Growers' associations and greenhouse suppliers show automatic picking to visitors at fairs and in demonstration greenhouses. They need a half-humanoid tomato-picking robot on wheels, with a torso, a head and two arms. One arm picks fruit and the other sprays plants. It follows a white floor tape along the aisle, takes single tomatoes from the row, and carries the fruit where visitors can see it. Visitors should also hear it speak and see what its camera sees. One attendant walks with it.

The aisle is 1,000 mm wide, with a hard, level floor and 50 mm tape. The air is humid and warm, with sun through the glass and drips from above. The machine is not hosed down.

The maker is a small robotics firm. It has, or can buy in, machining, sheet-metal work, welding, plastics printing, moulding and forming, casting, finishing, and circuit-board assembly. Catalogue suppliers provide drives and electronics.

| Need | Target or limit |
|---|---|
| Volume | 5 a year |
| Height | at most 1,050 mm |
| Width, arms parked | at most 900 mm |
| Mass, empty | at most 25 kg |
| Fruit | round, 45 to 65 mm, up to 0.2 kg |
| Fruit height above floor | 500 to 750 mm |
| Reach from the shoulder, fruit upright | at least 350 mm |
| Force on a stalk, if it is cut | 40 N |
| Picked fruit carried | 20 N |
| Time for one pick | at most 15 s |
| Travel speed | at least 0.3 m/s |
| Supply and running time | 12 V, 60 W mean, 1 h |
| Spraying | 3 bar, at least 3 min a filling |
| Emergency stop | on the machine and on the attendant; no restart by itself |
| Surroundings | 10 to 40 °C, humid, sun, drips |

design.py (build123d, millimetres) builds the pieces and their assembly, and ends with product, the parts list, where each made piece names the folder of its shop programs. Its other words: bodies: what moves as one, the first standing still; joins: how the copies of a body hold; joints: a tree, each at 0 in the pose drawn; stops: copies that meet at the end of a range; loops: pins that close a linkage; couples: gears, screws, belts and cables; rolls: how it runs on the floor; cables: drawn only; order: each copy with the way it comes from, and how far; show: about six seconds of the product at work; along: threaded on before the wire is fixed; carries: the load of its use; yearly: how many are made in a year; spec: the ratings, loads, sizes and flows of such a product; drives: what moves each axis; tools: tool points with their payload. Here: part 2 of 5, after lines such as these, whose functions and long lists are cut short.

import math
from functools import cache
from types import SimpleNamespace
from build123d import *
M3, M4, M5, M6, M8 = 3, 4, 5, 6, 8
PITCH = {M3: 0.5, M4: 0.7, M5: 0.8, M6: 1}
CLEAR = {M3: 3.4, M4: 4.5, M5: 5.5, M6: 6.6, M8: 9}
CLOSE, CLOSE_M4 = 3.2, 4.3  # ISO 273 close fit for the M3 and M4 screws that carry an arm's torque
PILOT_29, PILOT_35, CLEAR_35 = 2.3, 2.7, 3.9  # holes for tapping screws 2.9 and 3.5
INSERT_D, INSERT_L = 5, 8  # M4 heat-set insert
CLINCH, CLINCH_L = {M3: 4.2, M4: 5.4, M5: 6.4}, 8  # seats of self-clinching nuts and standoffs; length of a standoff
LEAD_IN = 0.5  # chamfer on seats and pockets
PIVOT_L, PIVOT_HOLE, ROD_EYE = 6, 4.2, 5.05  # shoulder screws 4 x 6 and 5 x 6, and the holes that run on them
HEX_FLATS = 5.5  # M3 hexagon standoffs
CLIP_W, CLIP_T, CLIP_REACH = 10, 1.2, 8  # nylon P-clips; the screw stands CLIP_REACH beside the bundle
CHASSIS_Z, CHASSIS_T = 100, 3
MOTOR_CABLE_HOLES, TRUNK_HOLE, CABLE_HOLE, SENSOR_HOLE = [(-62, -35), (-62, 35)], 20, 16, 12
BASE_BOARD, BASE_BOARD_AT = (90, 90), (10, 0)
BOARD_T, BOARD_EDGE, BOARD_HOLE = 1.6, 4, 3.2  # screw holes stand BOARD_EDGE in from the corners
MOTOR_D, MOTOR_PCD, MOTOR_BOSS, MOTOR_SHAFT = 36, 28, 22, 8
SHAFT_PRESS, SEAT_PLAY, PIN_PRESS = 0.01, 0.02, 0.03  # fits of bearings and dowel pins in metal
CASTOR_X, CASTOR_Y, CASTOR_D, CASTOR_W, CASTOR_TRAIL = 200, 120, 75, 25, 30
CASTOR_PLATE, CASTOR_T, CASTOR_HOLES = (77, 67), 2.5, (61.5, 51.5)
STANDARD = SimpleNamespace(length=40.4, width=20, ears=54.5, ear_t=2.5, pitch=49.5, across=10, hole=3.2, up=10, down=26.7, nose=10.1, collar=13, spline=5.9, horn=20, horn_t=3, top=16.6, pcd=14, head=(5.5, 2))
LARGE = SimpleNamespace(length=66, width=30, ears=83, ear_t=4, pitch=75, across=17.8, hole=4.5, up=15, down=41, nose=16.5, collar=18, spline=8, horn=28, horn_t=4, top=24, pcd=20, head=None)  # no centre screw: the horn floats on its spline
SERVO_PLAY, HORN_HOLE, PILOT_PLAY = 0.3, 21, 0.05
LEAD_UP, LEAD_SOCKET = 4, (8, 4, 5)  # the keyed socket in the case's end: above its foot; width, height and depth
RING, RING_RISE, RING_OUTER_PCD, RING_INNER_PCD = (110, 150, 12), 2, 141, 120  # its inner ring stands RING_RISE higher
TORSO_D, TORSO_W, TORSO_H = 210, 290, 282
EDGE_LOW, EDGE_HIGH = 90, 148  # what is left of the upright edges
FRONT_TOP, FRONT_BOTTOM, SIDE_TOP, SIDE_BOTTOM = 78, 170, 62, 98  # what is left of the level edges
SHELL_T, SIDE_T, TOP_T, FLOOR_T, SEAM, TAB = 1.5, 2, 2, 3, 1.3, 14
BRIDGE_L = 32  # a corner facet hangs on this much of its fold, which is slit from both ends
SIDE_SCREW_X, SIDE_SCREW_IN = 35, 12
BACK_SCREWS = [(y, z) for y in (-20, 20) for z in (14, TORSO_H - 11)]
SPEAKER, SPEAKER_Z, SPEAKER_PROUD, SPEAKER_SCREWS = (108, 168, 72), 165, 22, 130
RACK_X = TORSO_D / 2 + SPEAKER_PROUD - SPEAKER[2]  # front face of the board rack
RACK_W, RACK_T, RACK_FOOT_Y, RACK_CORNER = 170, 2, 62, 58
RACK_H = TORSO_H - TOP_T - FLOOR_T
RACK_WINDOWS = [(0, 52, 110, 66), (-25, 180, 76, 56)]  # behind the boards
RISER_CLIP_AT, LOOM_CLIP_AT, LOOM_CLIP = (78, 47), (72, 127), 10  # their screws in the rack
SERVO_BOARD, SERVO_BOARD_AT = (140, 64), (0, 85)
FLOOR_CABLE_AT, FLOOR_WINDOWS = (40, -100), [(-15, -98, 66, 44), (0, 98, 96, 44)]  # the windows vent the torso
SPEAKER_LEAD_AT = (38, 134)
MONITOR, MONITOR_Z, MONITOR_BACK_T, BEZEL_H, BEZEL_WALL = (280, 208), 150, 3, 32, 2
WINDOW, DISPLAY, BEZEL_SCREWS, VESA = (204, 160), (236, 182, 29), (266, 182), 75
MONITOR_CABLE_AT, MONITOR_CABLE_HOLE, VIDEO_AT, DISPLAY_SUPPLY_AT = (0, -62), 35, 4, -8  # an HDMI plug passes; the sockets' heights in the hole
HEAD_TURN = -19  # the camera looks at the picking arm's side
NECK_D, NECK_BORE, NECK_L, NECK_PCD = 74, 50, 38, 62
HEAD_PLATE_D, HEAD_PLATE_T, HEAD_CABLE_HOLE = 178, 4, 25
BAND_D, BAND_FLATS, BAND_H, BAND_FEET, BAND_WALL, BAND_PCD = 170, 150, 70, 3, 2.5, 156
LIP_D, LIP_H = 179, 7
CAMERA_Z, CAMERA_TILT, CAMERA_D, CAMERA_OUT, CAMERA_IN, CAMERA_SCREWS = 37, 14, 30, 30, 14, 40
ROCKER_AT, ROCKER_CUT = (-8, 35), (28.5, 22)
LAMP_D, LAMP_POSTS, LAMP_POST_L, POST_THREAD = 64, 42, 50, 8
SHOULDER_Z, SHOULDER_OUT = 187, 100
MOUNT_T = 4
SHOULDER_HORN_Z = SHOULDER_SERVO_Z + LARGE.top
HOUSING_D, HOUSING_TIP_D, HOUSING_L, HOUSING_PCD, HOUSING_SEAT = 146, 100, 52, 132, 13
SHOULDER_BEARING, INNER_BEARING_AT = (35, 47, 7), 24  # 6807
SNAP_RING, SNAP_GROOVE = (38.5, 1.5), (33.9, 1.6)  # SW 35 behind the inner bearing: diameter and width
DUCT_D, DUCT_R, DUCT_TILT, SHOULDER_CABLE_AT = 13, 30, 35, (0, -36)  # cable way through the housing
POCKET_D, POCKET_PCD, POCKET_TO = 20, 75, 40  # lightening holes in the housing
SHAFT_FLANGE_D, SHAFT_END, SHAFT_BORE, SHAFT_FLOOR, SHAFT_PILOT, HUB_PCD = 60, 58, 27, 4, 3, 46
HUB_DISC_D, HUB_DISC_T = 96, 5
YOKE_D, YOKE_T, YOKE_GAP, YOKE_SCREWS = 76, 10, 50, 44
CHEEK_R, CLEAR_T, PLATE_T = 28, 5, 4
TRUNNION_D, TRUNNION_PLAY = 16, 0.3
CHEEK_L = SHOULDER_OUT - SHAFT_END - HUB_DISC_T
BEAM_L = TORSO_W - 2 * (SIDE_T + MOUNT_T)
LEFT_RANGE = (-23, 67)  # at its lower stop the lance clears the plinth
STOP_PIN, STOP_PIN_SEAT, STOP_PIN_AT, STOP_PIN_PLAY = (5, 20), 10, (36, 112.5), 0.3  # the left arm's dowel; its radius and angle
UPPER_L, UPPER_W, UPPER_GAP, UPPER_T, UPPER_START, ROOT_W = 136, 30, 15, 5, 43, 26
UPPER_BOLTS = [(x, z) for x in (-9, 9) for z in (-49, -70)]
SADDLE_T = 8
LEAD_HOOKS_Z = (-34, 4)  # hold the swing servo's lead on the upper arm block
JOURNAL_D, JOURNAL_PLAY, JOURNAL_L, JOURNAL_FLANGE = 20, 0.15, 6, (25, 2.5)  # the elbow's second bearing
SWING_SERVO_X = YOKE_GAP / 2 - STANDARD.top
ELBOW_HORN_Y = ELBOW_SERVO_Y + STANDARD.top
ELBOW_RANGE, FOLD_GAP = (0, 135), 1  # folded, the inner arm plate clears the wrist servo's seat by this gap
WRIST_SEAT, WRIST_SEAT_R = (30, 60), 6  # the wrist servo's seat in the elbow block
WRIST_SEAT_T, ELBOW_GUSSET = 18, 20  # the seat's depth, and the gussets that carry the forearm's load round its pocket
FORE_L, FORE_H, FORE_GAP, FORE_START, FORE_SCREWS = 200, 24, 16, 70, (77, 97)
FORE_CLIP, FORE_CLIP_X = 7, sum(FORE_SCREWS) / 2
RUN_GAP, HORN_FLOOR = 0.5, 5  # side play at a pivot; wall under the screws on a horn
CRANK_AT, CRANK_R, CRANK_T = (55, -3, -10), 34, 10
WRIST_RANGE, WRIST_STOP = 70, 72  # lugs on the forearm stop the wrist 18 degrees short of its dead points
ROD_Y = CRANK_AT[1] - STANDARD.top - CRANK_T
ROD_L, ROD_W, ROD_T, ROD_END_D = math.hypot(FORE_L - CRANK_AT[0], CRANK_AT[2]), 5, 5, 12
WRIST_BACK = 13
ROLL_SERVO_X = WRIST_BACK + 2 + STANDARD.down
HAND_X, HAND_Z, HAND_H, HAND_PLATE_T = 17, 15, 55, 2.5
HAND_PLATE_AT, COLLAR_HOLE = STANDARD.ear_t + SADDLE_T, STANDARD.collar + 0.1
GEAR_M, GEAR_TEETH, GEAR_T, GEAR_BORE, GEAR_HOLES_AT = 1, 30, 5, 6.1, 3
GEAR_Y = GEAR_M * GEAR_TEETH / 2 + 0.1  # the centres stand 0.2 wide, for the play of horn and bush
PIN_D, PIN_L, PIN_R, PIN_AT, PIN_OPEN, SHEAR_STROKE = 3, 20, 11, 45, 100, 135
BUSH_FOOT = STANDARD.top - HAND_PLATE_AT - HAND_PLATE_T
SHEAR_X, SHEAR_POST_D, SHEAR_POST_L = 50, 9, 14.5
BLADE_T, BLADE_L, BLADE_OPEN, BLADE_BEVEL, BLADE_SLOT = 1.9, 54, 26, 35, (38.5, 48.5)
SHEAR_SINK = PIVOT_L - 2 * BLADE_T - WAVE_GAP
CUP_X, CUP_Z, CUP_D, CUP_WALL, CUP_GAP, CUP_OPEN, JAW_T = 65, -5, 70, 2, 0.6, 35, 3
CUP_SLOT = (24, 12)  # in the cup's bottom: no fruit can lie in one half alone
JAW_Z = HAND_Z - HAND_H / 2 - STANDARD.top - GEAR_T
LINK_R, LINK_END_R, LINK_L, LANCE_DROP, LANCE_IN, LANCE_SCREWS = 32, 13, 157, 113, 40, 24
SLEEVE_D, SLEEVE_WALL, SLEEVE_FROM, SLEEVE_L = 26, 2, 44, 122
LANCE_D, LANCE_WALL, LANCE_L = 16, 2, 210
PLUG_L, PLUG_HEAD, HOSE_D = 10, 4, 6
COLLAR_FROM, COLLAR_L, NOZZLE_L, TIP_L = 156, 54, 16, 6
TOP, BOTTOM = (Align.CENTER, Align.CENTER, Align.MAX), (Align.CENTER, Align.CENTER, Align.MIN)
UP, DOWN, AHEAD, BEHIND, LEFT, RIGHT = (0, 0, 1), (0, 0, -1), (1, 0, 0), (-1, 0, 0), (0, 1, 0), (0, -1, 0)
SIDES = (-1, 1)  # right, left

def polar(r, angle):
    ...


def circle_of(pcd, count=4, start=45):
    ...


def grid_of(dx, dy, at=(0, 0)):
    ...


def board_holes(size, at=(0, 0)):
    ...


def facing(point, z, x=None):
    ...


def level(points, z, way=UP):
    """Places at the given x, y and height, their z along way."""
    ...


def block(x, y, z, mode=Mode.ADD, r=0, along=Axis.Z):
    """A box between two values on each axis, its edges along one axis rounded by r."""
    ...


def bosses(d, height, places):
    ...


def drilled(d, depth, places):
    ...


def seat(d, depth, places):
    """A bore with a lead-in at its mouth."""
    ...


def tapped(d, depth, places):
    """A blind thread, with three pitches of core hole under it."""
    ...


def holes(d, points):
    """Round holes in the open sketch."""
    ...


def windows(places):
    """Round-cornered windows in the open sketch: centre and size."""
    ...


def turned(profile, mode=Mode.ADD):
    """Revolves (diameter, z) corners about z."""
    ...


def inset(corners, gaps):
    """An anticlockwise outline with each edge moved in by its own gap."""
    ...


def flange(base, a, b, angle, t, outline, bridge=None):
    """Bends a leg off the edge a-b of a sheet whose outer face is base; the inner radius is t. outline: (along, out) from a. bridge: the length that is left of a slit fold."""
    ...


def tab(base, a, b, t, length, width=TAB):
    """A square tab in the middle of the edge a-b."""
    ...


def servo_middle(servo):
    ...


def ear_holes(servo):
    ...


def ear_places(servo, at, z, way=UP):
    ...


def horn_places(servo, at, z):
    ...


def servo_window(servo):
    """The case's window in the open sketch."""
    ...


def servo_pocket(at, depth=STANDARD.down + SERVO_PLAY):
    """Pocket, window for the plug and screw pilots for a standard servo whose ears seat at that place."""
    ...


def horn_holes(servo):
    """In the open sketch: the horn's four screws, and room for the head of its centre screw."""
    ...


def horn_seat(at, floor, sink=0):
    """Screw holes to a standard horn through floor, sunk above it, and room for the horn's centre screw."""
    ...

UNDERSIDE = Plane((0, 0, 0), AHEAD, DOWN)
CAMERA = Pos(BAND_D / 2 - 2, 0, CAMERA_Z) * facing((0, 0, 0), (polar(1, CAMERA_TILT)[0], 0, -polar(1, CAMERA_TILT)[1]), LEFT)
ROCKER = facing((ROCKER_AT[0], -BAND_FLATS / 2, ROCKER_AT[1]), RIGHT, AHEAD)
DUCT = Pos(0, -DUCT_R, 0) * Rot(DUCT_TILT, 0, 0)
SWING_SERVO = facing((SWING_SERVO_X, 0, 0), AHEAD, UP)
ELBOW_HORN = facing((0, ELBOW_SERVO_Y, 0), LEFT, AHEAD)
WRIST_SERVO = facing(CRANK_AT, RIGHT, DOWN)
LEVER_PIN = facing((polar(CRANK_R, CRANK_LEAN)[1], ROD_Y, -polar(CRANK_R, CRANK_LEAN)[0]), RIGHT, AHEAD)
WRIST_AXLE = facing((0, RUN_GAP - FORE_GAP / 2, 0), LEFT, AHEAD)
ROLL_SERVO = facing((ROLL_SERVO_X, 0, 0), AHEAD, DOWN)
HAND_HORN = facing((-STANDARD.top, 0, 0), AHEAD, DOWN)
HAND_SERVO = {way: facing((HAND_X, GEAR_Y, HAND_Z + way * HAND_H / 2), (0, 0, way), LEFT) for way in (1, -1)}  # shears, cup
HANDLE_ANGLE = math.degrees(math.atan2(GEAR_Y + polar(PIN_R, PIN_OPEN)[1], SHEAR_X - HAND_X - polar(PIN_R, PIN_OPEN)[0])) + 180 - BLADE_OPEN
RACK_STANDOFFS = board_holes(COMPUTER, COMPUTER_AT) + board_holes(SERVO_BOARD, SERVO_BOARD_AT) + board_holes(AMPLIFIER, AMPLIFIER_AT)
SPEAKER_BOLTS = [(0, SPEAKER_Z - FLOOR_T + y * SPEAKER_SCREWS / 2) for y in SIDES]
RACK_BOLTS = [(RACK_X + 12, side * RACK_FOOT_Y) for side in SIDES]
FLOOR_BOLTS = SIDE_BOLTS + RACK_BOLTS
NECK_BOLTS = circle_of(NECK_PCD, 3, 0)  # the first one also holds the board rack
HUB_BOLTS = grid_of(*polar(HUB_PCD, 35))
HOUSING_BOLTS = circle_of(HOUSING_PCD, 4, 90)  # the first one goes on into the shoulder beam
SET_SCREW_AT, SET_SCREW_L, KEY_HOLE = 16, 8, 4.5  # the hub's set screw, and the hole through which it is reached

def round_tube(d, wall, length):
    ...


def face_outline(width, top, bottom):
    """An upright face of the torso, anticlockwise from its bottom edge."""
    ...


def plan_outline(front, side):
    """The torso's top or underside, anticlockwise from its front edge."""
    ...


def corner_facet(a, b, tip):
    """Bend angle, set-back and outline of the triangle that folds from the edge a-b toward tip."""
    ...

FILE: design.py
def torso_shell():
    """A front or back face with the four corner triangles folded from it; its outer face is z = 0."""
    outline, facets = face_outline(TORSO_W, FRONT_TOP, FRONT_BOTTOM), {}
    for k, x, y, side in ((1, 1, 0, SIDE_BOTTOM), (3, 1, TORSO_H, SIDE_TOP), (5, -1, TORSO_H, SIDE_TOP), (7, -1, 0, SIDE_BOTTOM)):
        facets[k] = corner_facet(outline[k], outline[(k + 1) % 8], (x * TORSO_W / 2, y, (side - TORSO_D) / 2))
    with BuildSketch(mode=Mode.PRIVATE) as face:
        Polygon(*inset(outline, [facets[k][1] if k in facets else 0 for k in range(8)]), align=None)
    extrude(face.sketch, SHELL_T, dir=DOWN)
    for k, (angle, setback, triangle) in facets.items():
        a, b = Vector(outline[k]), Vector(outline[(k + 1) % 8])
        inward = Vector(UP).cross(b - a).normalized() * setback
        flange(Plane.XY, a + inward, b + inward, angle, SHELL_T, triangle, BRIDGE_L)


def make_chest_shell():
    with BuildPart() as shell:
        torso_shell()
        with BuildSketch():
            with Locations((0, SPEAKER_Z)):
                RectangleRounded(SPEAKER[0] + 1.5, SPEAKER[1] + 1.5, 2)
        extrude(amount=-SHELL_T, mode=Mode.SUBTRACT)
    return shell.part


def make_back_shell():
    with BuildPart() as shell:
        torso_shell()
        drilled(CLEAR[M3], SHELL_T, level(BACK_SCREWS, 0))
        drilled(CLEAR[M4], SHELL_T, level(grid_of(VESA, VESA, (0, MONITOR_Z)), 0))  # VESA 75
        drilled(MONITOR_CABLE_HOLE, SHELL_T, [Pos(MONITOR_CABLE_AT[0], MONITOR_Z + MONITOR_CABLE_AT[1])])
    return shell.part


def shoulder_openings(cable_hole):
    """Servo window and cable hole in the open sketch, about the shoulder's axis."""
    with Locations((0, -servo_middle(LARGE))):
        Rectangle(LARGE.width + 2 * SERVO_PLAY, LARGE.length + 2 * SERVO_PLAY, mode=Mode.SUBTRACT)
    holes(cable_hole, [SHOULDER_CABLE_AT])


SHOULDER_EARS = [(y, -x) for x, y in ear_holes(LARGE)]


def make_side_panel():
    """The origin is on the shoulder's axis, in the outer face."""
    upright = SHELL_T + 2 * SIDE_T
    outline = [(x, y - SHOULDER_Z) for x, y in face_outline(TORSO_D, SIDE_TOP, SIDE_BOTTOM)]
    corners = inset(outline, [FLOOR_T + 2 * SIDE_T, SEAM, upright, SEAM, TOP_T + 2 * SIDE_T, SEAM, upright, SEAM])
    with BuildPart() as panel:
        with BuildSketch():
            Polygon(*corners, align=None)
            shoulder_openings(CABLE_HOLE)
            holes(CLEAR[M4], SHOULDER_EARS)
            holes(CLEAR[M4], HOUSING_BOLTS)
        extrude(amount=-SIDE_T)
        for k, length, width in ((0, SIDE_BOTTOM - 10, TAB + 2), (2, 46, TAB), (4, SIDE_TOP - 10, TAB), (6, 46, TAB)):
            tab(Plane.XY, corners[k], corners[k + 1], SIDE_T, length, width)
        drilled(CLEAR[M4], SIDE_T, [facing((x * SIDE_SCREW_X, FLOOR_T - SHOULDER_Z, -SIDE_SCREW_IN), RIGHT) for x in SIDES])
    return panel.part


def make_torso_top():
    corners = inset(plan_outline(FRONT_TOP, SIDE_TOP), [SHELL_T + 2 * TOP_T, SEAM + 0.2, 0, SEAM + 0.2] * 2)
    with BuildPart() as top:
        with BuildSketch():
            Polygon(*corners, align=None)
            holes(CLEAR_35, NECK_BOLTS)
            holes(HEAD_CABLE_HOLE, [(0, 0)])
        extrude(amount=-TOP_T)
        for k in (0, 4):
            tab(Plane.XY, corners[k], corners[k + 1], TOP_T, FRONT_TOP - 14)
        drilled(CLINCH[M3], TOP_T, [facing((SHELL_T - TORSO_D / 2, y, z - TORSO_H), BEHIND) for y, z in BACK_SCREWS if z > EDGE_HIGH])
    return top.part


def make_torso_floor():
    corners = inset(plan_outline(FRONT_BOTTOM, SIDE_BOTTOM), [SHELL_T + 2 * FLOOR_T, SEAM + 0.9, 0, SEAM + 0.9] * 2)
    with BuildPart() as floor:
        with BuildSketch():
            Polygon(*corners, align=None)
            horn_holes(LARGE)
            holes(CLEAR[M4], circle_of(RING_INNER_PCD))
            holes(CLINCH[M4], FLOOR_BOLTS)
            holes(TRUNK_HOLE, [FLOOR_CABLE_AT])
            windows(FLOOR_WINDOWS)
        extrude(amount=FLOOR_T)
        for k in (0, 4):
            tab(UNDERSIDE, corners[k], corners[k + 1], FLOOR_T, FRONT_BOTTOM - 20, TAB + 2)
        drilled(CLINCH[M3], FLOOR_T, [facing((SHELL_T - TORSO_D / 2, y, z), BEHIND) for y, z in BACK_SCREWS if z < EDGE_LOW])
    return floor.part


def make_board_rack():
    """Carries the loudspeaker in front and the boards behind; z = 0 is the boards' side."""
    side, high, ridge = RACK_W / 2, RACK_H - 2 * RACK_T, RACK_W / 2 - RACK_CORNER
    corners = [(-side, 2 * RACK_T), (side, 2 * RACK_T), (side, high - RACK_CORNER), (ridge, high), (-ridge, high), (-side, high - RACK_CORNER)]
    with BuildPart() as rack:
        with BuildSketch():
            Polygon(*corners, align=None)
            holes(CLINCH[M3], RACK_STANDOFFS)
            holes(CLINCH[M4], [RISER_CLIP_AT, LOOM_CLIP_AT])
            holes(CLEAR[M4], SPEAKER_BOLTS)
            holes(CABLE_HOLE, [SPEAKER_LEAD_AT])
            windows(RACK_WINDOWS)
        extrude(amount=-RACK_T)
        tab(Plane.XY, corners[0], corners[1], RACK_T, RACK_W - 20, TAB + 4)
        tab(UNDERSIDE.offset(RACK_T), (-ridge, -high), (ridge, -high), RACK_T, 30, 28)
        drilled(CLEAR[M4], RACK_T, [facing((y, 0, RACK_X - RACK_T - x), RIGHT) for x, y in RACK_BOLTS])
        drilled(CLEAR[M4], RACK_T, [facing((0, RACK_H, RACK_X - RACK_T - NECK_PCD / 2), LEFT)])
    return rack.part


def make_monitor_back():
    with BuildPart() as plate:
        with BuildSketch():
            RectangleRounded(*MONITOR, 3)
            holes(CLEAR[M4], grid_of(VESA, VESA))  # VESA 75
            holes(CLEAR[M3], grid_of(*BEZEL_SCREWS))
            holes(MONITOR_CABLE_HOLE + 10, [MONITOR_CABLE_AT])  # clears the back shell's grommet
        extrude(amount=MONITOR_BACK_T)
    return plate.part


def make_monitor_bezel():
    with BuildPart() as bezel:
        with BuildSketch():
            RectangleRounded(*MONITOR, 3)
        extrude(amount=BEZEL_H)
        fillet(bezel.edges().group_by(Axis.Z)[-1], 2)
        with BuildSketch():
            RectangleRounded(MONITOR[0] - 2 * BEZEL_WALL, MONITOR[1] - 2 * BEZEL_WALL, 1)
        extrude(amount=BEZEL_H - BEZEL_WALL, mode=Mode.SUBTRACT)
        bosses(11, BEZEL_H - BEZEL_WALL, grid_of(*BEZEL_SCREWS))
        drilled(PILOT_29, 12, level(grid_of(*BEZEL_SCREWS), 0, DOWN))
        with BuildSketch():
            RectangleRounded(*WINDOW, 2)
        extrude(amount=BEZEL_H, mode=Mode.SUBTRACT)
    return bezel.part


# ======================================================================== head

def make_neck():
    with BuildPart() as neck:
        turned([(NECK_BORE, 0), (NECK_D, 0), (NECK_D, NECK_L), (NECK_BORE, NECK_L)])
        drilled(PILOT_35, NECK_L, level(NECK_BOLTS, NECK_L))
    return neck.part


BAND_BOLTS = circle_of(BAND_PCD, 4, 45)
DOME_BOLTS = grid_of(*polar(BAND_PCD, 30))
LAMP_BOLTS = [(0, y * LAMP_POSTS / 2) for y in SIDES]
HEAD_NECK_BOLTS = circle_of(NECK_PCD, 3, -HEAD_TURN)


def make_head_plate():
    with BuildPart() as plate:
        with BuildSketch():
            Circle(HEAD_PLATE_D / 2)
            holes(HEAD_CABLE_HOLE, [(0, 0)])
            holes(CLEAR_35, HEAD_NECK_BOLTS)
            holes(CLEAR[M3], BAND_BOLTS + LAMP_BOLTS)
        extrude(amount=-HEAD_PLATE_T)
    return plate.part


def make_head_band():
    ledge = BAND_H - LIP_H
    with BuildPart() as band:
        with BuildSketch(Plane.XY.offset(BAND_FEET)):
            Circle(BAND_D / 2)
            Rectangle(BAND_D, BAND_FLATS, mode=Mode.INTERSECT)
        extrude(amount=ledge - BAND_FEET)
        with Locations((0, 0, ledge)):
            Cylinder(LIP_D / 2, LIP_H, align=BOTTOM)
        chamfer(band.edges().group_by(Axis.Z)[-1], 1)
        with BuildSketch():
            Circle(BAND_D / 2 - BAND_WALL)
            Rectangle(BAND_D, BAND_FLATS - 2 * BAND_WALL, mode=Mode.INTERSECT)
        extrude(amount=BAND_H, mode=Mode.SUBTRACT)
        bosses(11, 14, BAND_BOLTS)  # feet
        drilled(PILOT_29, 11, level(BAND_BOLTS, 0, DOWN))
        bosses(12, LIP_H, level(DOME_BOLTS, ledge))  # lugs under the dome's posts
        drilled(CLEAR[M3], LIP_H, level(DOME_BOLTS, BAND_H))
        with Locations(CAMERA * Pos(0, 0, -CAMERA_IN)):  # the camera's seat and collar
            Box(CAMERA_SCREWS + 8, 10, CAMERA_IN - 3, align=BOTTOM)
            Cylinder(CAMERA_D / 2 + 3, CAMERA_IN + 7, align=BOTTOM)
        drilled(CAMERA_D + 0.4, 30, [CAMERA * Pos(0, 0, 10)])
        drilled(PILOT_29, 9, [CAMERA * facing((x * CAMERA_SCREWS / 2, 0, -CAMERA_IN), DOWN) for x in SIDES])
        with Locations(ROCKER):
            Box(*ROCKER_CUT, 10, mode=Mode.SUBTRACT)
    return band.part


# ======================================================================== shoulders

def make_shoulder_mount():
    reach = HOUSING_PCD / 2
    with BuildPart() as mount:
        with BuildSketch():
            Polygon(*[(x * reach, y * reach) for x, y in ((1.15, 0), (0, 1.2), (-1.15, 0), (0, -1.15))], align=None)
            Rectangle(LARGE.width + 14, 2 * reach - 4)
            fillet(vertices(), 4)
            shoulder_openings(CABLE_HOLE + 6)  # clears the side panel's grommet
            holes(M4, SHOULDER_EARS)
            holes(CLEAR[M4], HOUSING_BOLTS[:1])
            holes(M4, HOUSING_BOLTS[1:])
        extrude(amount=-MOUNT_T)
    return mount.part


BEAM_D, BEAM_THREAD = 10, 13


def make_shoulder_beam():
    with BuildPart() as beam:
        Cylinder(BEAM_D / 2, BEAM_L, align=BOTTOM)
        tapped(M4, BEAM_THREAD, [Pos(0, 0, BEAM_L), facing((0, 0, 0), DOWN)])
    return beam.part


HOUSING_RIM, HOUSING_EDGE_R, HOUSING_LEDGE_D, HOUSING_BLEND = 19, 8, 124, 4
INNER_SEAT, OUTER_SEAT = INNER_BEARING_AT + SHOULDER_BEARING[2], HOUSING_L - SHOULDER_BEARING[2]
HOUSING_BORE = SHOULDER_BEARING[1] - 0.1  # pressed when cool, a slip fit in summer heat: shaft and snap ring keep the bearings on their shoulders
HOUSING_CONE = [(HOUSING_TIP_D - 4, HOUSING_L), (HOUSING_TIP_D, HOUSING_L - 2), (HOUSING_LEDGE_D, HOUSING_RIM)]
HOUSING_ROOM = [(122, 0), (122, 8), (108, 8), (108, 17), (SHOULDER_BEARING[1] + 2, INNER_BEARING_AT - 1), (HOUSING_BORE, INNER_BEARING_AT), (HOUSING_BORE, INNER_SEAT), (SHOULDER_BEARING[1] - 3, INNER_SEAT)]
HOUSING_MOUTH = [(SHOULDER_BEARING[1] + 1, HOUSING_L), (HOUSING_BORE, HOUSING_L - LEAD_IN), (HOUSING_BORE, OUTER_SEAT), (SHOULDER_BEARING[1] - 3, OUTER_SEAT)]
HOUSING_SINK, STOP_PIN_PRESS = 8, 0.1
HOUSING_POCKETS = circle_of(POCKET_PCD, 8, -90)[1:]  # the duct takes the first place


def make_shoulder_housing():
    with BuildPart() as housing:
        turned([*HOUSING_ROOM, *HOUSING_MOUTH[::-1], *HOUSING_CONE, (HOUSING_D, HOUSING_RIM), (HOUSING_D, 0)])
        for k, r in ((-1, HOUSING_EDGE_R), (0, HOUSING_BLEND)):  # the ledge's outer edge and the cone's foot
            fillet(housing.edges().filter_by(GeomType.CIRCLE).filter_by_position(Axis.Z, HOUSING_RIM, HOUSING_RIM).sort_by(SortBy.RADIUS)[k], r)
        drilled(CLOSE_M4, HOUSING_RIM, level(HOUSING_BOLTS, HOUSING_RIM))
        drilled(HOUSING_SINK, HOUSING_L - HOUSING_SEAT, level(HOUSING_BOLTS, HOUSING_L))
        drilled(STOP_PIN[0] - STOP_PIN_PRESS, STOP_PIN_SEAT, [Pos(*polar(*STOP_PIN_AT), HOUSING_L)])
        drilled(DUCT_D, 50, [DUCT * Pos(0, 0, 60)])
        drilled(POCKET_D, POCKET_TO, level(HOUSING_POCKETS, POCKET_TO))
        with Locations(*level(HOUSING_POCKETS, POCKET_TO)):  # drill points
            Cone(POCKET_D / 2, 0, 0.3 * POCKET_D, align=BOTTOM, mode=Mode.SUBTRACT)
    return housing.part


SHAFT_D = SHOULDER_BEARING[0] + SHAFT_PRESS
SHAFT_START = SHOULDER_HORN_Z - SHAFT_PILOT
SHAFT_OUTSIDE = [(SHAFT_D - 1, SHAFT_START), (SHAFT_D, SHAFT_START + 0.5), (SHAFT_D, HOUSING_L), (38.5, HOUSING_L), (38.5, HOUSING_L + 1), (SHAFT_FLANGE_D, HOUSING_L + 1)]
SHAFT_RECESS = [(LARGE.horn + PILOT_PLAY + 1, SHAFT_START), (LARGE.horn + PILOT_PLAY, SHAFT_START + LEAD_IN), (LARGE.horn + PILOT_PLAY, SHOULDER_HORN_Z)]
SNAP_GROOVE_AT = INNER_BEARING_AT - SNAP_GROOVE[1]


def make_shoulder_shaft():
    """Its recess centres the servo by its horn, before the servo's own screws are tightened."""
    floor = SHOULDER_HORN_Z + SHAFT_FLOOR
    with BuildPart() as shaft:
        turned([(0, SHOULDER_HORN_Z), *SHAFT_RECESS[::-1], *SHAFT_OUTSIDE, (SHAFT_FLANGE_D, SHAFT_END), (SHAFT_BORE, SHAFT_END), (SHAFT_BORE, floor), (0, floor)])
        turned([(SNAP_GROOVE[0], SNAP_GROOVE_AT), (SHAFT_FLANGE_D, SNAP_GROOVE_AT), (SHAFT_FLANGE_D, INNER_BEARING_AT), (SNAP_GROOVE[0], INNER_BEARING_AT)], Mode.SUBTRACT)
        drilled(CLOSE, SHAFT_FLOOR, level(circle_of(LARGE.pcd), floor))
        drilled(M4, SHAFT_END - HOUSING_L - 1, level(HUB_BOLTS, SHAFT_END))
    return shaft.part


def hub_disc_outline():
    Circle(HUB_DISC_D / 2)
    holes(CLEAR[M4], HUB_BOLTS)
    holes(SHAFT_BORE, [(0, 0)])


def make_hub_disc():
    with BuildPart() as disc:
        with BuildSketch():
            hub_disc_outline()
        extrude(amount=HUB_DISC_T)
    return disc.part


def make_left_hub_disc():
    """The ends of its slot meet the stop pin."""
    radius, angle = STOP_PIN_AT
    play = math.degrees(STOP_PIN_PLAY / radius)
    with BuildPart() as disc:
        with BuildSketch():
            hub_disc_outline()
            with BuildLine(mode=Mode.PRIVATE):
                track = CenterArc((0, 0), radius, angle + LEFT_RANGE[0] + play, LEFT_RANGE[1] - LEFT_RANGE[0] - 2 * play)
            SlotArc(track, STOP_PIN[0] + 2 * STOP_PIN_PLAY, mode=Mode.SUBTRACT)
        extrude(amount=HUB_DISC_T)
    return disc.part


def make_yoke_base():
    """Two bolts go right through it and both cheeks: the acrylic has no thread, and is only pressed."""
    with BuildPart() as base:
        with BuildSketch():
            Circle(YOKE_D / 2)
            Rectangle(YOKE_GAP, YOKE_D, mode=Mode.INTERSECT)
            holes(CLEAR[M4], HUB_BOLTS)
        extrude(amount=YOKE_T)
        drilled(CLOSE_M4, YOKE_GAP, [facing((YOKE_GAP / 2, y * YOKE_SCREWS / 2, YOKE_T / 2), AHEAD) for y in SIDES])
    return base.part


CHEEK_BOLTS = [(CHEEK_L - YOKE_T / 2, y * YOKE_SCREWS / 2) for y in SIDES]


def cheek_outline():
    """A yoke cheek in the open sketch; x runs from the swing axis to the hub."""
    Circle(CHEEK_R)
    Rectangle(CHEEK_L, 2 * CHEEK_R, align=(Align.MIN, Align.CENTER))
    holes(CLOSE_M4, CHEEK_BOLTS)


def make_front_cheek():
    with BuildPart() as cheek:
        with BuildSketch():
            cheek_outline()
            horn_holes(STANDARD)
        extrude(amount=CLEAR_T)
    return cheek.part


def make_rear_cheek():
    with BuildPart() as cheek:
        with BuildSketch():
            cheek_outline()
            holes(TRUNNION_D + TRUNNION_PLAY, [(0, 0)])
        extrude(amount=PLATE_T)
    return cheek.part


# ======================================================================== picking arm

LEAD_D = 3
LEAD_HOOKS = [(SWING_SERVO_X - STANDARD.down + LEAD_UP, -ROOT_W / 2 - LEAD_D / 2, z) for z in LEAD_HOOKS_Z]


def make_upper_arm_block():
    """Holds the swing servo; the origin is on the swing axis, the arm hangs along -z."""
    back, side = RUN_GAP - YOKE_GAP / 2, UPPER_GAP / 2
    with BuildPart() as root:
        block((back, SWING_SERVO_X), (-ROOT_W / 2, ROOT_W / 2), (0.3 - UPPER_START, 19), r=6, along=Axis.X)
        block((-UPPER_W / 2, UPPER_W / 2), (-side, side), (UPPER_BOLTS[-1][1] - 6, 4 - UPPER_START), r=2, along=Axis.Y)
        bosses(TRUNNION_D, PLATE_T + 3 * RUN_GAP, [facing((back, 0, 0), BEHIND)])
        chamfer(root.edges().group_by(Axis.X)[0], LEAD_IN)
        for x, y, z in LEAD_HOOKS:
            block((x - 3, x + 3), (y - 1.8, -ROOT_W / 2), (z - 2.5, z + 2.5))
            block((x - 1.2, x + 1.2), (y - 1.8, y), (z - 2.5, z + 2.5), Mode.SUBTRACT)
            drilled(LEAD_D + 0.2, 5, [Pos(x, y, z + 2.5)])
        servo_pocket(SWING_SERVO)
        drilled(CLOSE, UPPER_GAP, [facing((x, side, z), LEFT) for x, z in UPPER_BOLTS])
    return root.part


def upper_plate_outline():
    """An upper arm plate in the open sketch, laid like the elbow servo: x runs down the arm from the elbow."""
    with Locations(((UPPER_START - UPPER_L + 20) / 2, 0)):
        RectangleRounded(UPPER_L - UPPER_START + 20, UPPER_W, 7)
    holes(CLOSE, [(-UPPER_L - z, -x) for x, z in UPPER_BOLTS])


def make_outer_arm_plate():
    with BuildPart() as plate:
        with BuildSketch():
            upper_plate_outline()
            holes(HORN_HOLE, [(0, 0)])
            holes(CLOSE, ear_holes(STANDARD))
        extrude(amount=UPPER_T)
    return plate.part


def make_inner_arm_plate():
    with BuildPart() as plate:
        with BuildSketch():
            upper_plate_outline()
            holes(JOURNAL_D, [(0, 0)])
        extrude(amount=UPPER_T)
    return plate.part


JOURNAL_END = JOURNAL_L + JOURNAL_FLANGE[1]

JOURNAL_OUTSIDE = [(JOURNAL_D - JOURNAL_PLAY - 0.8, 0), (JOURNAL_D - JOURNAL_PLAY, 0.4), (JOURNAL_D - JOURNAL_PLAY, JOURNAL_L), (JOURNAL_FLANGE[0], JOURNAL_L), (JOURNAL_FLANGE[0], JOURNAL_END)]


def make_elbow_journal():
    """Runs in the inner arm plate; the horn's four screws go through it and the elbow block."""
    with BuildPart() as journal:
        turned([(0, 0), *JOURNAL_OUTSIDE, (0, JOURNAL_END)])
        drilled(CLOSE, JOURNAL_END, level(circle_of(STANDARD.pcd), JOURNAL_END))
    return journal.part


def make_servo_saddle():
    with BuildPart() as saddle:
        with BuildSketch():
            with Locations((servo_middle(STANDARD), 0)):
                RectangleRounded(STANDARD.ears + 2, STANDARD.width + 4, 2)
            servo_window(STANDARD)
            holes(CLOSE, ear_holes(STANDARD))
            holes(M3 + 1, [(-2 * GEAR_Y, 0)])  # in the hand, room for the tip of the idler's screw
        extrude(amount=SADDLE_T)
    return saddle.part


FORE_BOLTS = [(x - FORE_L, z) for x in FORE_SCREWS for z in (-6, 6)]


def make_elbow_block():
    """The forearm's root, with the wrist servo across it; the origin is on the elbow's axis."""
    inner, (x, ears, z) = UPPER_GAP / 2 - RUN_GAP, CRANK_AT
    middle, outer = z - servo_middle(STANDARD), ELBOW_HORN_Y + 1  # clear of the servo's bolt heads
    seat = Plane(facing((x, ears, middle), LEFT, AHEAD))
    with BuildPart() as root:
        bosses(STANDARD.horn, 1, [facing((0, ELBOW_HORN_Y, 0), LEFT)])
        bosses(26, inner - outer, [facing((0, outer, 0), LEFT)])
        block((0, x - 12), (outer, inner), (-13, 13))
        with BuildSketch(seat):
            RectangleRounded(*WRIST_SEAT, WRIST_SEAT_R)
        extrude(amount=WRIST_SEAT_T)
        with BuildSketch(seat) as gussets:
            Rectangle(WRIST_SEAT[0] + 2 * ELBOW_GUSSET, WRIST_SEAT[1])
            chamfer(gussets.vertices(), ELBOW_GUSSET)
        extrude(amount=inner - ears)
        with BuildSketch(Plane(facing((0, inner, 0), LEFT, AHEAD))):  # relief for the inner arm plate
            Rectangle(UPPER_L, UPPER_W + 2 * FOLD_GAP, rotation=ELBOW_RANGE[1])
        extrude(amount=WRIST_SEAT_T, mode=Mode.SUBTRACT)
        block((x + 11, FORE_SCREWS[1] + 7), (-FORE_GAP / 2, FORE_GAP / 2), (-FORE_H / 2, FORE_H / 2))
        servo_pocket(WRIST_SERVO)
        horn_seat(ELBOW_HORN, inner - ELBOW_HORN_Y)
        drilled(CLOSE, FORE_GAP, [facing((FORE_L + at, FORE_GAP / 2, z), LEFT) for at, z in FORE_BOLTS])
        drilled(PILOT_35, FORE_GAP, [facing((FORE_CLIP_X, FORE_GAP / 2, 0), LEFT)])
    return root.part


def make_forearm_plate():
    """Its origin is on the wrist's axis; the wrist block's back meets a lug at each end of its travel."""
    seat_face = [Vector(polar(WRIST_BACK, WRIST_STOP)) + Vector(polar(along, WRIST_STOP + 90)) for along in (4, 15)]
    lug = [(seat_face[0].X, seat_face[0].Y), (seat_face[1].X, seat_face[1].Y), (-FORE_H, FORE_H / 2)]
    with BuildPart() as plate:
        with BuildSketch():
            Circle(FORE_H / 2)
            Polygon(*lug, *[(x, -y) for x, y in lug[::-1]], align=None)
            Rectangle(FORE_L - FORE_START - 0.5, FORE_H, align=(Align.MAX, Align.CENTER))
            holes(PIVOT_HOLE, [(0, 0)])
            holes(CLOSE, FORE_BOLTS)
            holes(CLEAR_35, [(FORE_CLIP_X - FORE_L, 0)])
        extrude(amount=PLATE_T / 2, both=True)
    return plate.part


def make_wrist_crank():
    with BuildPart() as crank:
        with BuildSketch(Plane.XY.offset(STANDARD.top)):
            Circle(12)
            with Locations((CRANK_R / 2, 0)):
                SlotCenterToCenter(CRANK_R, ROD_END_D)
        extrude(amount=CRANK_T)
        horn_seat(Pos(), HORN_FLOOR, CRANK_T)
        drilled(INSERT_D, CRANK_T, [Pos(CRANK_R, 0, STANDARD.top + CRANK_T)])
    return crank.part


def make_wrist_rod():
    ends = [(0, 0), (ROD_L, 0)]
    with BuildPart() as rod:
        with BuildSketch():
            Rectangle(ROD_L, ROD_W, align=(Align.MIN, Align.CENTER))
            with Locations(*ends):
                Circle(ROD_END_D / 2)
            holes(ROD_EYE, ends)
        extrude(amount=ROD_T)
    return rod.part


def make_wrist_block():
    """Holds the roll servo; the origin is on the wrist's axis."""
    tongue, middle, flank = FORE_GAP / 2 - RUN_GAP, -servo_middle(STANDARD), FORE_GAP / 2 + PLATE_T + RUN_GAP
    knee = Vector(WRIST_BACK + 10, CRANK_R - 7)  # of the lever that the rod pushes, from its pin
    with BuildPart() as wrist:
        bosses(20, 2 * tongue, [facing((0, -tongue, 0), LEFT)])
        block((0, WRIST_BACK), (-tongue, tongue), (-10, 10))
        block((WRIST_BACK, ROLL_SERVO_X), (-flank, flank), (middle - 29, middle + 29), r=4, along=Axis.X)
        for inward, end, width in ((-ROD_Y - flank, knee, 18), (0, knee / 3, ROD_END_D)):
            with BuildSketch(Plane(LEVER_PIN).offset(-inward)):
                SlotCenterPoint(end / 2, end, width)
        loft()
        servo_pocket(ROLL_SERVO)
        with BuildSketch(Plane(WRIST_AXLE)):  # seat of the hexagon axle
            RegularPolygon(HEX_FLATS / 2 + 0.1, 6, major_radius=False, rotation=30)
        extrude(amount=2 * tongue, mode=Mode.SUBTRACT)
        drilled(INSERT_D, CRANK_T, [LEVER_PIN])
    return wrist.part


CAP_FLOOR = 7


def make_wrist_cap():
    """Clamps the roll servo's ears and shrouds its horn."""
    face = STANDARD.top - RUN_GAP
    with BuildPart() as cap:
        with BuildSketch(Plane.XY.offset(STANDARD.ear_t)):
            with Locations((servo_middle(STANDARD), 0)):
                RectangleRounded(58, 25, 4)
        extrude(amount=face - STANDARD.ear_t)
        with BuildSketch():
            with Locations((servo_middle(STANDARD), 0)):
                Rectangle(STANDARD.length + 2 * SERVO_PLAY, STANDARD.width + 2 * SERVO_PLAY)
        extrude(amount=STANDARD.up + 2, mode=Mode.SUBTRACT)
        drilled(HORN_HOLE, face, [Pos(0, 0, face)])
        drilled(CLEAR[M3], face, ear_places(STANDARD, Pos(), face))
        drilled(6, face - STANDARD.ear_t - CAP_FLOOR, ear_places(STANDARD, Pos(), face))
    return cap.part


# ======================================================================== hand

def make_hand_frame():
    """A back wall and two columns between the ears of the shear servo and the cup servo."""
    middle, front = GEAR_Y + servo_middle(STANDARD), HAND_X + STANDARD.width / 2
    with BuildPart() as frame:
        block((0, front), (middle - 28.5, middle + 28.5), (HAND_Z - HAND_H / 2, HAND_Z + HAND_H / 2), r=2)
        for at in HAND_SERVO.values():
            servo_pocket(at, HAND_H / 2)
        horn_seat(HAND_HORN, HORN_FLOOR, 3)
    return frame.part


def hand_plate_outline():
    """Laid like its servo in the open sketch: the idler stands at -x."""
    with Locations((servo_middle(STANDARD), 0)):
        RectangleRounded(STANDARD.ears + 5, STANDARD.width + 9, 4)


def hand_plate_holes():
    """The plate sits on the collar of its servo, which so sets the gears' centre distance."""
    holes(COLLAR_HOLE, [(0, 0)])
    holes(CLEAR[M3], ear_holes(STANDARD))
    holes(M3, [(-2 * GEAR_Y, 0)])


def make_jaw_plate():
    with BuildPart() as plate:
        with BuildSketch():
            hand_plate_outline()
            hand_plate_holes()
        extrude(amount=HAND_PLATE_T)
    return plate.part


def make_shear_plate():
    pivot = (-GEAR_Y, HAND_X - SHEAR_X)
    with BuildPart() as plate:
        with BuildSketch():
            hand_plate_outline()
            with Locations((pivot[0], pivot[1] / 2)):
                SlotCenterToCenter(-pivot[1], 12, rotation=90)
            hand_plate_holes()
            holes(CLEAR[M3], [pivot])
        extrude(amount=HAND_PLATE_T)
    return plate.part


GEAR_BACKLASH = 0.1
GEAR_JAW_BOLTS, GEAR_HORN_BOLTS = circle_of(STANDARD.pcd, 2, GEAR_HOLES_AT), circle_of(STANDARD.pcd, 2, GEAR_HOLES_AT + 90)


def make_hand_gear():
    """Module 1, 20 degree involute teeth."""
    pitch = GEAR_M * GEAR_TEETH / 2
    base, root, tip = pitch * math.cos(math.radians(20)), pitch - 1.25 * GEAR_M, pitch + GEAR_M
    involute = lambda r: math.tan(math.acos(base / r)) - math.acos(base / r)
    half = lambda r: math.degrees((math.pi * GEAR_M / 2 - GEAR_BACKLASH) / (2 * pitch) + involute(pitch) - involute(max(r, base)))
    with BuildPart() as gear:
        with BuildSketch():
            with BuildLine():
                for k in range(GEAR_TEETH):
                    at = 360 * k / GEAR_TEETH
                    for way in SIDES:
                        Line(polar(root, at + way * half(root)), polar(base, at + way * half(base)))
                        ThreePointArc(*[polar(r, at + way * half(r)) for r in (base, pitch, tip)])
                    CenterArc((0, 0), tip, at - half(tip), 2 * half(tip))
                    CenterArc((0, 0), root, at + half(root), 360 / GEAR_TEETH - 2 * half(root))
            make_face()
            holes(GEAR_BORE, [(0, 0)])
            holes(M3, GEAR_JAW_BOLTS)
            holes(CLOSE, GEAR_HORN_BOLTS)
            holes(PIN_D - PIN_PRESS, [polar(PIN_R, PIN_AT)])
        extrude(amount=GEAR_T)
    return gear.part


BUSH_L = BUSH_FOOT + GEAR_T + 0.2
BUSH_OUTSIDE = [(GEAR_BORE - 0.68, BUSH_L), (GEAR_BORE - 0.08, BUSH_L - 0.3), (GEAR_BORE - 0.08, BUSH_FOOT), (8, BUSH_FOOT), (8, 0)]
BUSH_BORE = 3.1


def make_idler_bush():
    with BuildPart() as bush:
        turned([(BUSH_BORE, BUSH_L), *BUSH_OUTSIDE, (BUSH_BORE, 0)])
    return bush.part


SHEAR_SEAT = 4.1  # takes the shoulder of the pivot screw


def make_shear_post():
    with BuildPart() as post:
        Cylinder(SHEAR_POST_D / 2, SHEAR_POST_L, align=BOTTOM)
        drilled(M3, SHEAR_POST_L, [Pos(0, 0, SHEAR_POST_L)])
        drilled(SHEAR_SEAT, SHEAR_SINK, [Pos(0, 0, SHEAR_POST_L)])
    return post.part


BEVEL_FROM = 8


def make_shear_blade():
    """The edge runs along +x from the pivot, in the face z = 0 that slides on the other blade."""
    with BuildPart() as blade:
        with BuildSketch():
            Circle(6)
            Polygon((0, 0), (BLADE_L, 0), (BLADE_L, 1.5), (BLADE_L - 26, 6.5), (12, 7.5), (0, 6), align=None)
            with Locations(Rot(0, 0, HANDLE_ANGLE)):
                Rectangle(BLADE_SLOT[0], 6, align=(Align.MIN, Align.CENTER))
            with Locations(Rot(0, 0, HANDLE_ANGLE) * Pos(sum(BLADE_SLOT) / 2, 0)):
                SlotCenterToCenter(BLADE_SLOT[1] - BLADE_SLOT[0], 11)
                SlotCenterToCenter(BLADE_SLOT[1] - BLADE_SLOT[0], PIN_D + 0.25, mode=Mode.SUBTRACT)
            holes(PIVOT_HOLE, [(0, 0)])
        extrude(amount=BLADE_T)
        with BuildSketch(Plane.YZ.offset(BEVEL_FROM)):
            Polygon((0, 0), (BLADE_T / math.tan(math.radians(BLADE_BEVEL)), BLADE_T), (0, BLADE_T), align=None)
        extrude(amount=BLADE_L, mode=Mode.SUBTRACT)
    return blade.part


@cache
def make_left_jaw():
    """Half of the cup on its arm; the origin is on the jaw's pivot, under the gear."""
    centre = Vector(CUP_X - HAND_X, -GEAR_Y, CUP_Z - JAW_Z)
    with BuildPart() as jaw:
        with Locations(centre):
            Sphere(CUP_D / 2)
        split(bisect_by=Plane.XY.offset(centre.Z), keep=Keep.BOTTOM)
        split(bisect_by=Plane((0, centre.Y + CUP_GAP / 2, 0), z_dir=LEFT))
        with BuildSketch():
            Circle(13)
            Polygon((0, -11), (30, -11), (30, -2), (3, 12), align=None)
        extrude(amount=-JAW_T)
        with BuildSketch(Plane.XZ.offset(3)):  # the rib that carries the cup
            Polygon((17.5, 0), (17.5, -JAW_T), (30, -JAW_T), (40, 4), (28, 14), align=None)
        extrude(amount=8)
        with Locations(centre):
            Sphere(CUP_D / 2 - CUP_WALL, mode=Mode.SUBTRACT)
        with BuildSketch(Plane.XY.offset(centre.Z)):
            with Locations((centre.X, centre.Y)):
                SlotOverall(*CUP_SLOT)
        extrude(amount=-CUP_D, mode=Mode.SUBTRACT)
        with BuildSketch():  # room for the screw heads on the gear
            SlotCenterToCenter(STANDARD.pcd, 7.6, rotation=90)
        extrude(amount=-JAW_T, mode=Mode.SUBTRACT)
        drilled(CLEAR[M3], JAW_T, circle_of(STANDARD.pcd, 2, 0))
    return jaw.part


def make_right_jaw():
    with BuildPart() as jaw:
        add(make_left_jaw())
        mirror(about=Plane.XZ, mode=Mode.REPLACE)
    return jaw.part


# ======================================================================== spraying arm

LINK_BOLTS = [(0, -LANCE_DROP + y * LANCE_SCREWS / 2) for y in SIDES]


def make_left_link():
    """x runs from the round head to the hub, the arm hangs along -y."""
    lean = math.degrees(math.asin((LINK_R - LINK_END_R) / LINK_L))
    head, end = polar(LINK_R, -lean), polar(LINK_END_R, -lean)
    with BuildPart() as link:
        with BuildSketch():
            Circle(LINK_R)
            with Locations((0, -LINK_L)):
                Circle(LINK_END_R)
            Polygon(head, (-head[0], head[1]), (-end[0], end[1] - LINK_L), (end[0], end[1] - LINK_L), align=None)
            Rectangle(CHEEK_L, 2 * CHEEK_R, align=(Align.MIN, Align.CENTER))
            holes(CLOSE_M4, CHEEK_BOLTS)
            holes(CLEAR[M3], LINK_BOLTS + [(0, 0)])
        extrude(amount=CLEAR_T)
    return link.part


def make_lance_holder():
    """Laid like the lance: z forward along it, x toward the links."""
    socket = SLEEVE_FROM + 14
    with BuildPart() as holder:
        block((-15, 15), (-15, 15), (0, socket), r=5)
        block((14, LANCE_IN), (-5, 5), (0, YOKE_GAP / 2))
        block((LANCE_IN - 6, LANCE_IN + 6), (-LANCE_SCREWS / 2 - 4, LANCE_SCREWS / 2 + 4), (-YOKE_GAP / 2, YOKE_GAP / 2), r=3)
        seat(SLEEVE_D + 0.2, socket - SLEEVE_FROM, [Pos(0, 0, socket)])
        seat(LANCE_D + 0.2, SLEEVE_FROM, [Pos(0, 0, SLEEVE_FROM)])
        drilled(PILOT_29, 12, [facing((LANCE_IN, y * LANCE_SCREWS / 2, z * YOKE_GAP / 2), (0, 0, z)) for y in SIDES for z in SIDES])
    return holder.part


def make_lance_sleeve():
    return round_tube(SLEEVE_D, SLEEVE_WALL, SLEEVE_L)


def make_lance_tube():
    return round_tube(LANCE_D, LANCE_WALL, LANCE_L)


SPIGOT_D = LANCE_D - 2 * LANCE_WALL - 0.1  # of plug and nozzle, glued into the tube
PLUG_OUTSIDE = [(SPIGOT_D - 1, PLUG_L), (SPIGOT_D, PLUG_L - 0.5), (SPIGOT_D, 0), (LANCE_D, 0), (LANCE_D, -PLUG_HEAD)]
PLUG_THREAD = 8


def make_lance_plug():
    """Closes the tube's tail and takes the M6 push-in fitting."""
    with BuildPart() as plug:
        turned([(M6 - PITCH[M6], PLUG_L), *PLUG_OUTSIDE, (M6 - PITCH[M6], -PLUG_HEAD)])
        drilled(M6, PLUG_THREAD, [facing((0, 0, -PLUG_HEAD), DOWN)])
    return plug.part


COLLAR_OUTSIDE = [(29, 0), (30, 0.5), (30, 24), (36, 27), (36, COLLAR_L - 2), (32, COLLAR_L)]
COLLAR_INSIDE = [(SLEEVE_D + 0.2 + 2 * LEAD_IN, 0), (SLEEVE_D + 0.2, LEAD_IN), (SLEEVE_D + 0.2, SLEEVE_FROM + SLEEVE_L - COLLAR_FROM), (LANCE_D + 0.2, SLEEVE_FROM + SLEEVE_L - COLLAR_FROM), (LANCE_D + 0.2, COLLAR_L)]


def make_lance_collar():
    with BuildPart() as collar:
        turned(COLLAR_OUTSIDE + COLLAR_INSIDE[::-1])
    return collar.part


NOZZLE_PLUG, NOZZLE_THREAD = 10, 8
NOZZLE_FRONT = [(13, NOZZLE_L), (13, 4), (LANCE_D - 1, 3)]
NOZZLE_BACK = [(SPIGOT_D - 1, -NOZZLE_PLUG), (SPIGOT_D, 0.5 - NOZZLE_PLUG), (SPIGOT_D, 0), (LANCE_D - 1, 0)]


def make_nozzle():
    """Closes the tube's front and takes the M6 spray tip."""
    with BuildPart() as nozzle:
        turned([(M6 - PITCH[M6], NOZZLE_L), *NOZZLE_FRONT, *NOZZLE_BACK[::-1], (M6 - PITCH[M6], -NOZZLE_PLUG)])
        drilled(M6, NOZZLE_THREAD, [Pos(0, 0, NOZZLE_L)])
    return nozzle.part


# ======================================================================== circuit boards

def bare_board(size):
    with BuildSketch(mode=Mode.PRIVATE) as outline:
        Rectangle(*size)
        holes(BOARD_HOLE, board_holes(size))
    extrude(outline.sketch, BOARD_T)


def make_base_board():
    with BuildPart() as board:
        bare_board(BASE_BOARD)
    return board.part


def make_servo_board():
    with BuildPart() as board:
        bare_board(SERVO_BOARD)
    return board.part


# ======================================================================== bought parts

HEADS = {"ISO4762": {M3: (5.5, 3), M4: (7, 4), M5: (8.5, 5)}, "ISO7380": {M3: (5.7, 1.65), M4: (7.6, 2.2), M5: (9.5, 2.75), M6: (10.5, 3.3), M8: (14, 4.4)}, "TAPPING": {2.9: (5.5, 2.4), 3.5: (6.6, 2.9)}}


@cache
def make_screw(name):
    """A standard screw by its name, such as "ISO7380 M3x8"; its head bears on z = 0."""
    standard, size = name.split()
    d, length = map(float, size.lstrip("M").split("x"))
    head, high = HEADS[standard][d]
    crown = {"ISO4762": [(head, 0.9 * high), (0.9 * head, high)], "ISO7380": [(head, 0.15 * high), (0.9 * head, 0.4 * high), (0.42 * head, high)], "TAPPING": [(head, 0.55 * high), (0.65 * head, high)]}[standard]
    tip = [(0.2 * d, -length), (d, 0.8 * d - length)] if standard == "TAPPING" else [(0.77 * d, -length), (d, 0.12 * d - length)]
    with BuildPart() as screw:
        turned([(0, -length), *tip, (d, 0), (head, 0), *crown, (0, high)])
        with BuildSketch(Plane.XY.offset(high)):
            if standard == "TAPPING":
                Rectangle(d, d / 4)
                Rectangle(d / 4, d)
            else:
                RegularPolygon((0.4 if standard == "ISO4762" else 0.32) * d, 6, major_radius=False)
        extrude(amount=-0.55 * high, mode=Mode.SUBTRACT)
    return screw.part


@cache
def make_nut(d, flats, high, collar=0):
    with BuildPart() as nut:
        with BuildSketch():
            RegularPolygon(flats / 2, 6, major_radius=False)
        extrude(amount=high)
        if collar:
            bosses(0.92 * flats, collar, [Pos(0, 0, high)])
        Hole(d / 2)
    return nut.part


@cache
def make_sleeve(bore, d, length, start=0):
    """Washers, spacers, inserts, clinch standoffs, and bearing rings."""
    with BuildPart() as sleeve:
        turned([(bore, start), (d, start), (d, start + length), (bore, start + length)])
    return sleeve.part


@cache
def make_clinch_nut(d):
    """Its body stands on z = 0, its shank goes down into the sheet."""
    body, high = {M3: (6.3, 1.5), M4: (7.9, 2), M5: (8.7, 2)}[d]
    with BuildPart() as nut:
        turned([(d, -0.9), (CLINCH[d], -0.9), (CLINCH[d], 0), (body, 0), (body, high), (d, high)])
    return nut.part


GROMMET_SIZES = {SENSOR_HOLE: (8, 16), CABLE_HOLE: (12, 21), TRUNK_HOLE: (15, 25), HEAD_CABLE_HOLE: (19, 31), MONITOR_CABLE_HOLE: (28, 42)}  # bore and flange


@cache
def make_grommet(hole, sheet):
    """Lines a hole in a sheet that lies between z = 0 and its thickness."""
    bore, lip = GROMMET_SIZES[hole]
    with BuildPart() as grommet:
        turned([(bore, -2), (lip - 1.6, -2), (lip, -1.2), (lip, 0), (hole, 0), (hole, sheet), (lip, sheet), (lip, sheet + 1.2), (lip - 1.6, sheet + 2), (bore, sheet + 2)])
    return grommet.part


def in_clip(d):
    """The middle of a P-clip's bundle, from its screw; z runs along the bundle."""
    return facing((-d / 2 - CLIP_REACH, 0, d / 2 + CLIP_T), LEFT, AHEAD)


@cache
def make_clip(d):
    """A nylon P-clip as screwed down on z = 0, with the origin under its screw."""
    middle = in_clip(d).position
    with BuildPart() as clip:
        with BuildSketch(Plane.XZ):
            with Locations((middle.X, middle.Z)):
                Circle(middle.Z)
            Polygon((middle.X, 0), (CLIP_W / 2, 0), (CLIP_W / 2, 2 * CLIP_T), (middle.X, 2 * CLIP_T), align=None)
            holes(d, [(middle.X, middle.Z)])
        extrude(amount=CLIP_W / 2, both=True)
        drilled(4.4, 2 * CLIP_T, [Pos(0, 0, 2 * CLIP_T)])
    return clip.part


def make_pin(d, length):
    with BuildPart() as pin:
        Cylinder(d / 2, length, align=BOTTOM)
        chamfer(pin.edges().filter_by(GeomType.CIRCLE), d / 10)
    return pin.part


def make_snap_ring():
    with BuildPart() as ring:
        add(make_sleeve(SNAP_GROOVE[0], *SNAP_RING))
        block((0, SNAP_RING[0]), (-2, 2), (0, SNAP_RING[1]), Mode.SUBTRACT)
    return ring.part


def make_set_screw():
    with BuildPart() as screw:
        turned([(0, -SET_SCREW_L), (3.1, -SET_SCREW_L), (M4, 0.48 - SET_SCREW_L), (M4, 0), (0, 0)])
        with BuildSketch():
            RegularPolygon(1, 6, major_radius=False)
        extrude(amount=-2.5, mode=Mode.SUBTRACT)
    return screw.part


def make_inner_ring(bore, d, width):
    return make_sleeve(bore, bore + 0.32 * (d - bore), width)


def make_outer_ring(bore, d, width):
    return make_sleeve(bore + 0.32 * (d - bore) + 0.2, d, width)


SHOULDER_SCREWS = {M3: (4, 7, (2.2, 1.5), (7, 3)), M4: (5, 8, (3, 2), (9, 4))}  # shoulder, thread length, neck, head


@cache
def make_shoulder_screw(d):
    """The shoulder stands on z = 0."""
    shoulder, long, (neck, neck_l), (head, high) = SHOULDER_SCREWS[d]
    top = PIVOT_L + high
    with BuildPart() as screw:
        turned([(0, -long), (d - 0.6, -long), (d, 0.3 - long), (d, -neck_l), (neck, -neck_l), (neck, 0), (shoulder, 0), (shoulder, PIVOT_L), (head, PIVOT_L), (head, top - 0.3), (head - 0.6, top), (0, top)])
        with BuildSketch(Plane.XY.offset(top)):
            RegularPolygon(shoulder / 4, 6, major_radius=False)
        extrude(amount=-high / 2, mode=Mode.SUBTRACT)
    return screw.part


@cache
def make_hex_standoff(length):
    with BuildPart() as standoff:
        with BuildSketch():
            RegularPolygon(HEX_FLATS / 2, 6, major_radius=False, rotation=30)
        extrude(amount=length)
        drilled(M3, min(POST_THREAD, length / 2), [Pos(0, 0, length), facing((0, 0, 0), DOWN)])
    return standoff.part


FITTING_L, FITTING_THREAD = 19, 5


def make_push_in_fitting():
    with BuildPart() as fitting:
        turned([(0, -FITTING_THREAD), (M6 - 1.2, -FITTING_THREAD), (M6, 0.6 - FITTING_THREAD), (M6, 0), (11.8, 0), (11.8, 16.5), (8, 16.5), (8, 17.6), (10, 17.6), (10, FITTING_L), (0, FITTING_L)])
        with BuildSketch():
            RegularPolygon(6, 6, major_radius=False)
        extrude(amount=4)
        drilled(HOSE_D + 0.2, 17, [Pos(0, 0, FITTING_L)])
        Hole(1.5)
    return fitting.part


TIP_THREAD, TIP_JET = 6, 0.8


def make_spray_tip():
    """Hollow-cone tip. Its swirl core and its anti-drip valve stand in the bore."""
    with BuildPart() as tip:
        turned([(3, -TIP_THREAD), (M6 - 1.2, -TIP_THREAD), (M6, 0.6 - TIP_THREAD), (M6, 0), (13, 0), (6, TIP_L), (2, TIP_L), (TIP_JET, TIP_L - 0.5), (TIP_JET, TIP_L - 1), (3, TIP_L - 2)])
        for y in SIDES:  # spanner flats
            block((-7, 7), (y * 5, y * 7), (0, TIP_L), Mode.SUBTRACT)
    return tip.part


def make_servo_case(servo):
    middle = servo_middle(servo)
    with BuildPart() as case:
        block((servo.nose - servo.length, servo.nose), (-servo.width / 2, servo.width / 2), (-servo.down, servo.up), r=1)
        with BuildSketch():
            with Locations((middle, 0)):
                RectangleRounded(servo.ears, servo.width, 1.6)
            holes(servo.hole, ear_holes(servo))
        extrude(amount=servo.ear_t)
        with BuildSketch(Plane.XY.offset(servo.up / 2), Plane.XY.offset(2 * LEAD_UP - servo.down)):  # seams of the three-part case
            with Locations((middle, 0)):
                Rectangle(servo.length + 1, servo.width + 1)
                Rectangle(servo.length - 0.8, servo.width - 0.8, mode=Mode.SUBTRACT)
        extrude(amount=0.3, mode=Mode.SUBTRACT)
        bosses(servo.collar, 1.6, [Pos(0, 0, servo.up)])
        drilled(servo.spline + 0.1, 8, [Pos(0, 0, servo.up + 1.6)])
        with Locations(facing((servo.nose, 0, LEAD_UP - servo.down), AHEAD, LEFT)):
            Box(*LEAD_SOCKET, align=TOP, mode=Mode.SUBTRACT)
    return case.part


def make_servo_output(servo):
    """The spline with its round aluminium horn and, if it has one, the centre screw."""
    under = servo.top - servo.horn_t
    with BuildPart() as output:
        turned([(0, servo.up - 6), (servo.spline, servo.up - 6), (servo.spline, servo.up + 1.8), (servo.spline + 3, servo.up + 1.8), (servo.spline + 3, under), (servo.horn, under), (servo.horn, servo.top), (0, servo.top)])
        if servo.head:
            d, high = servo.head
            turned([(0, servo.top), (d, servo.top), (d, servo.top + high / 2), (d / 2, servo.top + high), (0, servo.top + high)])
        drilled(M3, servo.horn_t, horn_places(servo, Pos(), 0))
    return output.part


def make_gear_motor():
    with BuildPart() as motor:
        turned([(0, -111), (32, -111), (32, -96.5), (MOTOR_D - 0.4, -96.5), (MOTOR_D - 0.4, -39.5), (MOTOR_D, -39.5), (MOTOR_D, 0), (MOTOR_BOSS, 0), (MOTOR_BOSS, 2.5), (0, 2.5)])
        block((-7.5, 7.5), (3, 8), (-115, -111))  # six-way plug
        drilled(M3, 7, circle_of(MOTOR_PCD))
        drilled(MOTOR_SHAFT + 0.1, 10, [Pos(0, 0, 2.5)])
    return motor.part


def make_motor_shaft():
    with BuildPart() as shaft:
        turned([(0, -7), (MOTOR_SHAFT, -7), (MOTOR_SHAFT, 19.6), (MOTOR_SHAFT - 0.8, 20), (0, 20)])
        block((MOTOR_SHAFT / 2 - 1, MOTOR_SHAFT), (-4, 4), (5, 20), Mode.SUBTRACT)
    return shaft.part


CASTOR_AXLE = facing((-CASTOR_TRAIL, 0, CASTOR_D / 2 - CHASSIS_Z), LEFT, AHEAD)


def make_castor_plate():
    with BuildPart() as plate:
        with BuildSketch():
            RectangleRounded(*CASTOR_PLATE, 6)
            holes(8.2, grid_of(*CASTOR_HOLES))
        extrude(amount=-CASTOR_T)
        turned([(0, -CASTOR_T), (36, -CASTOR_T), (46, -6.9), (10, -6.9), (10, -14.2), (14.8, -14.2), (9.6, -16.6), (0, -16.6)])  # ball race and king pin
    return plate.part
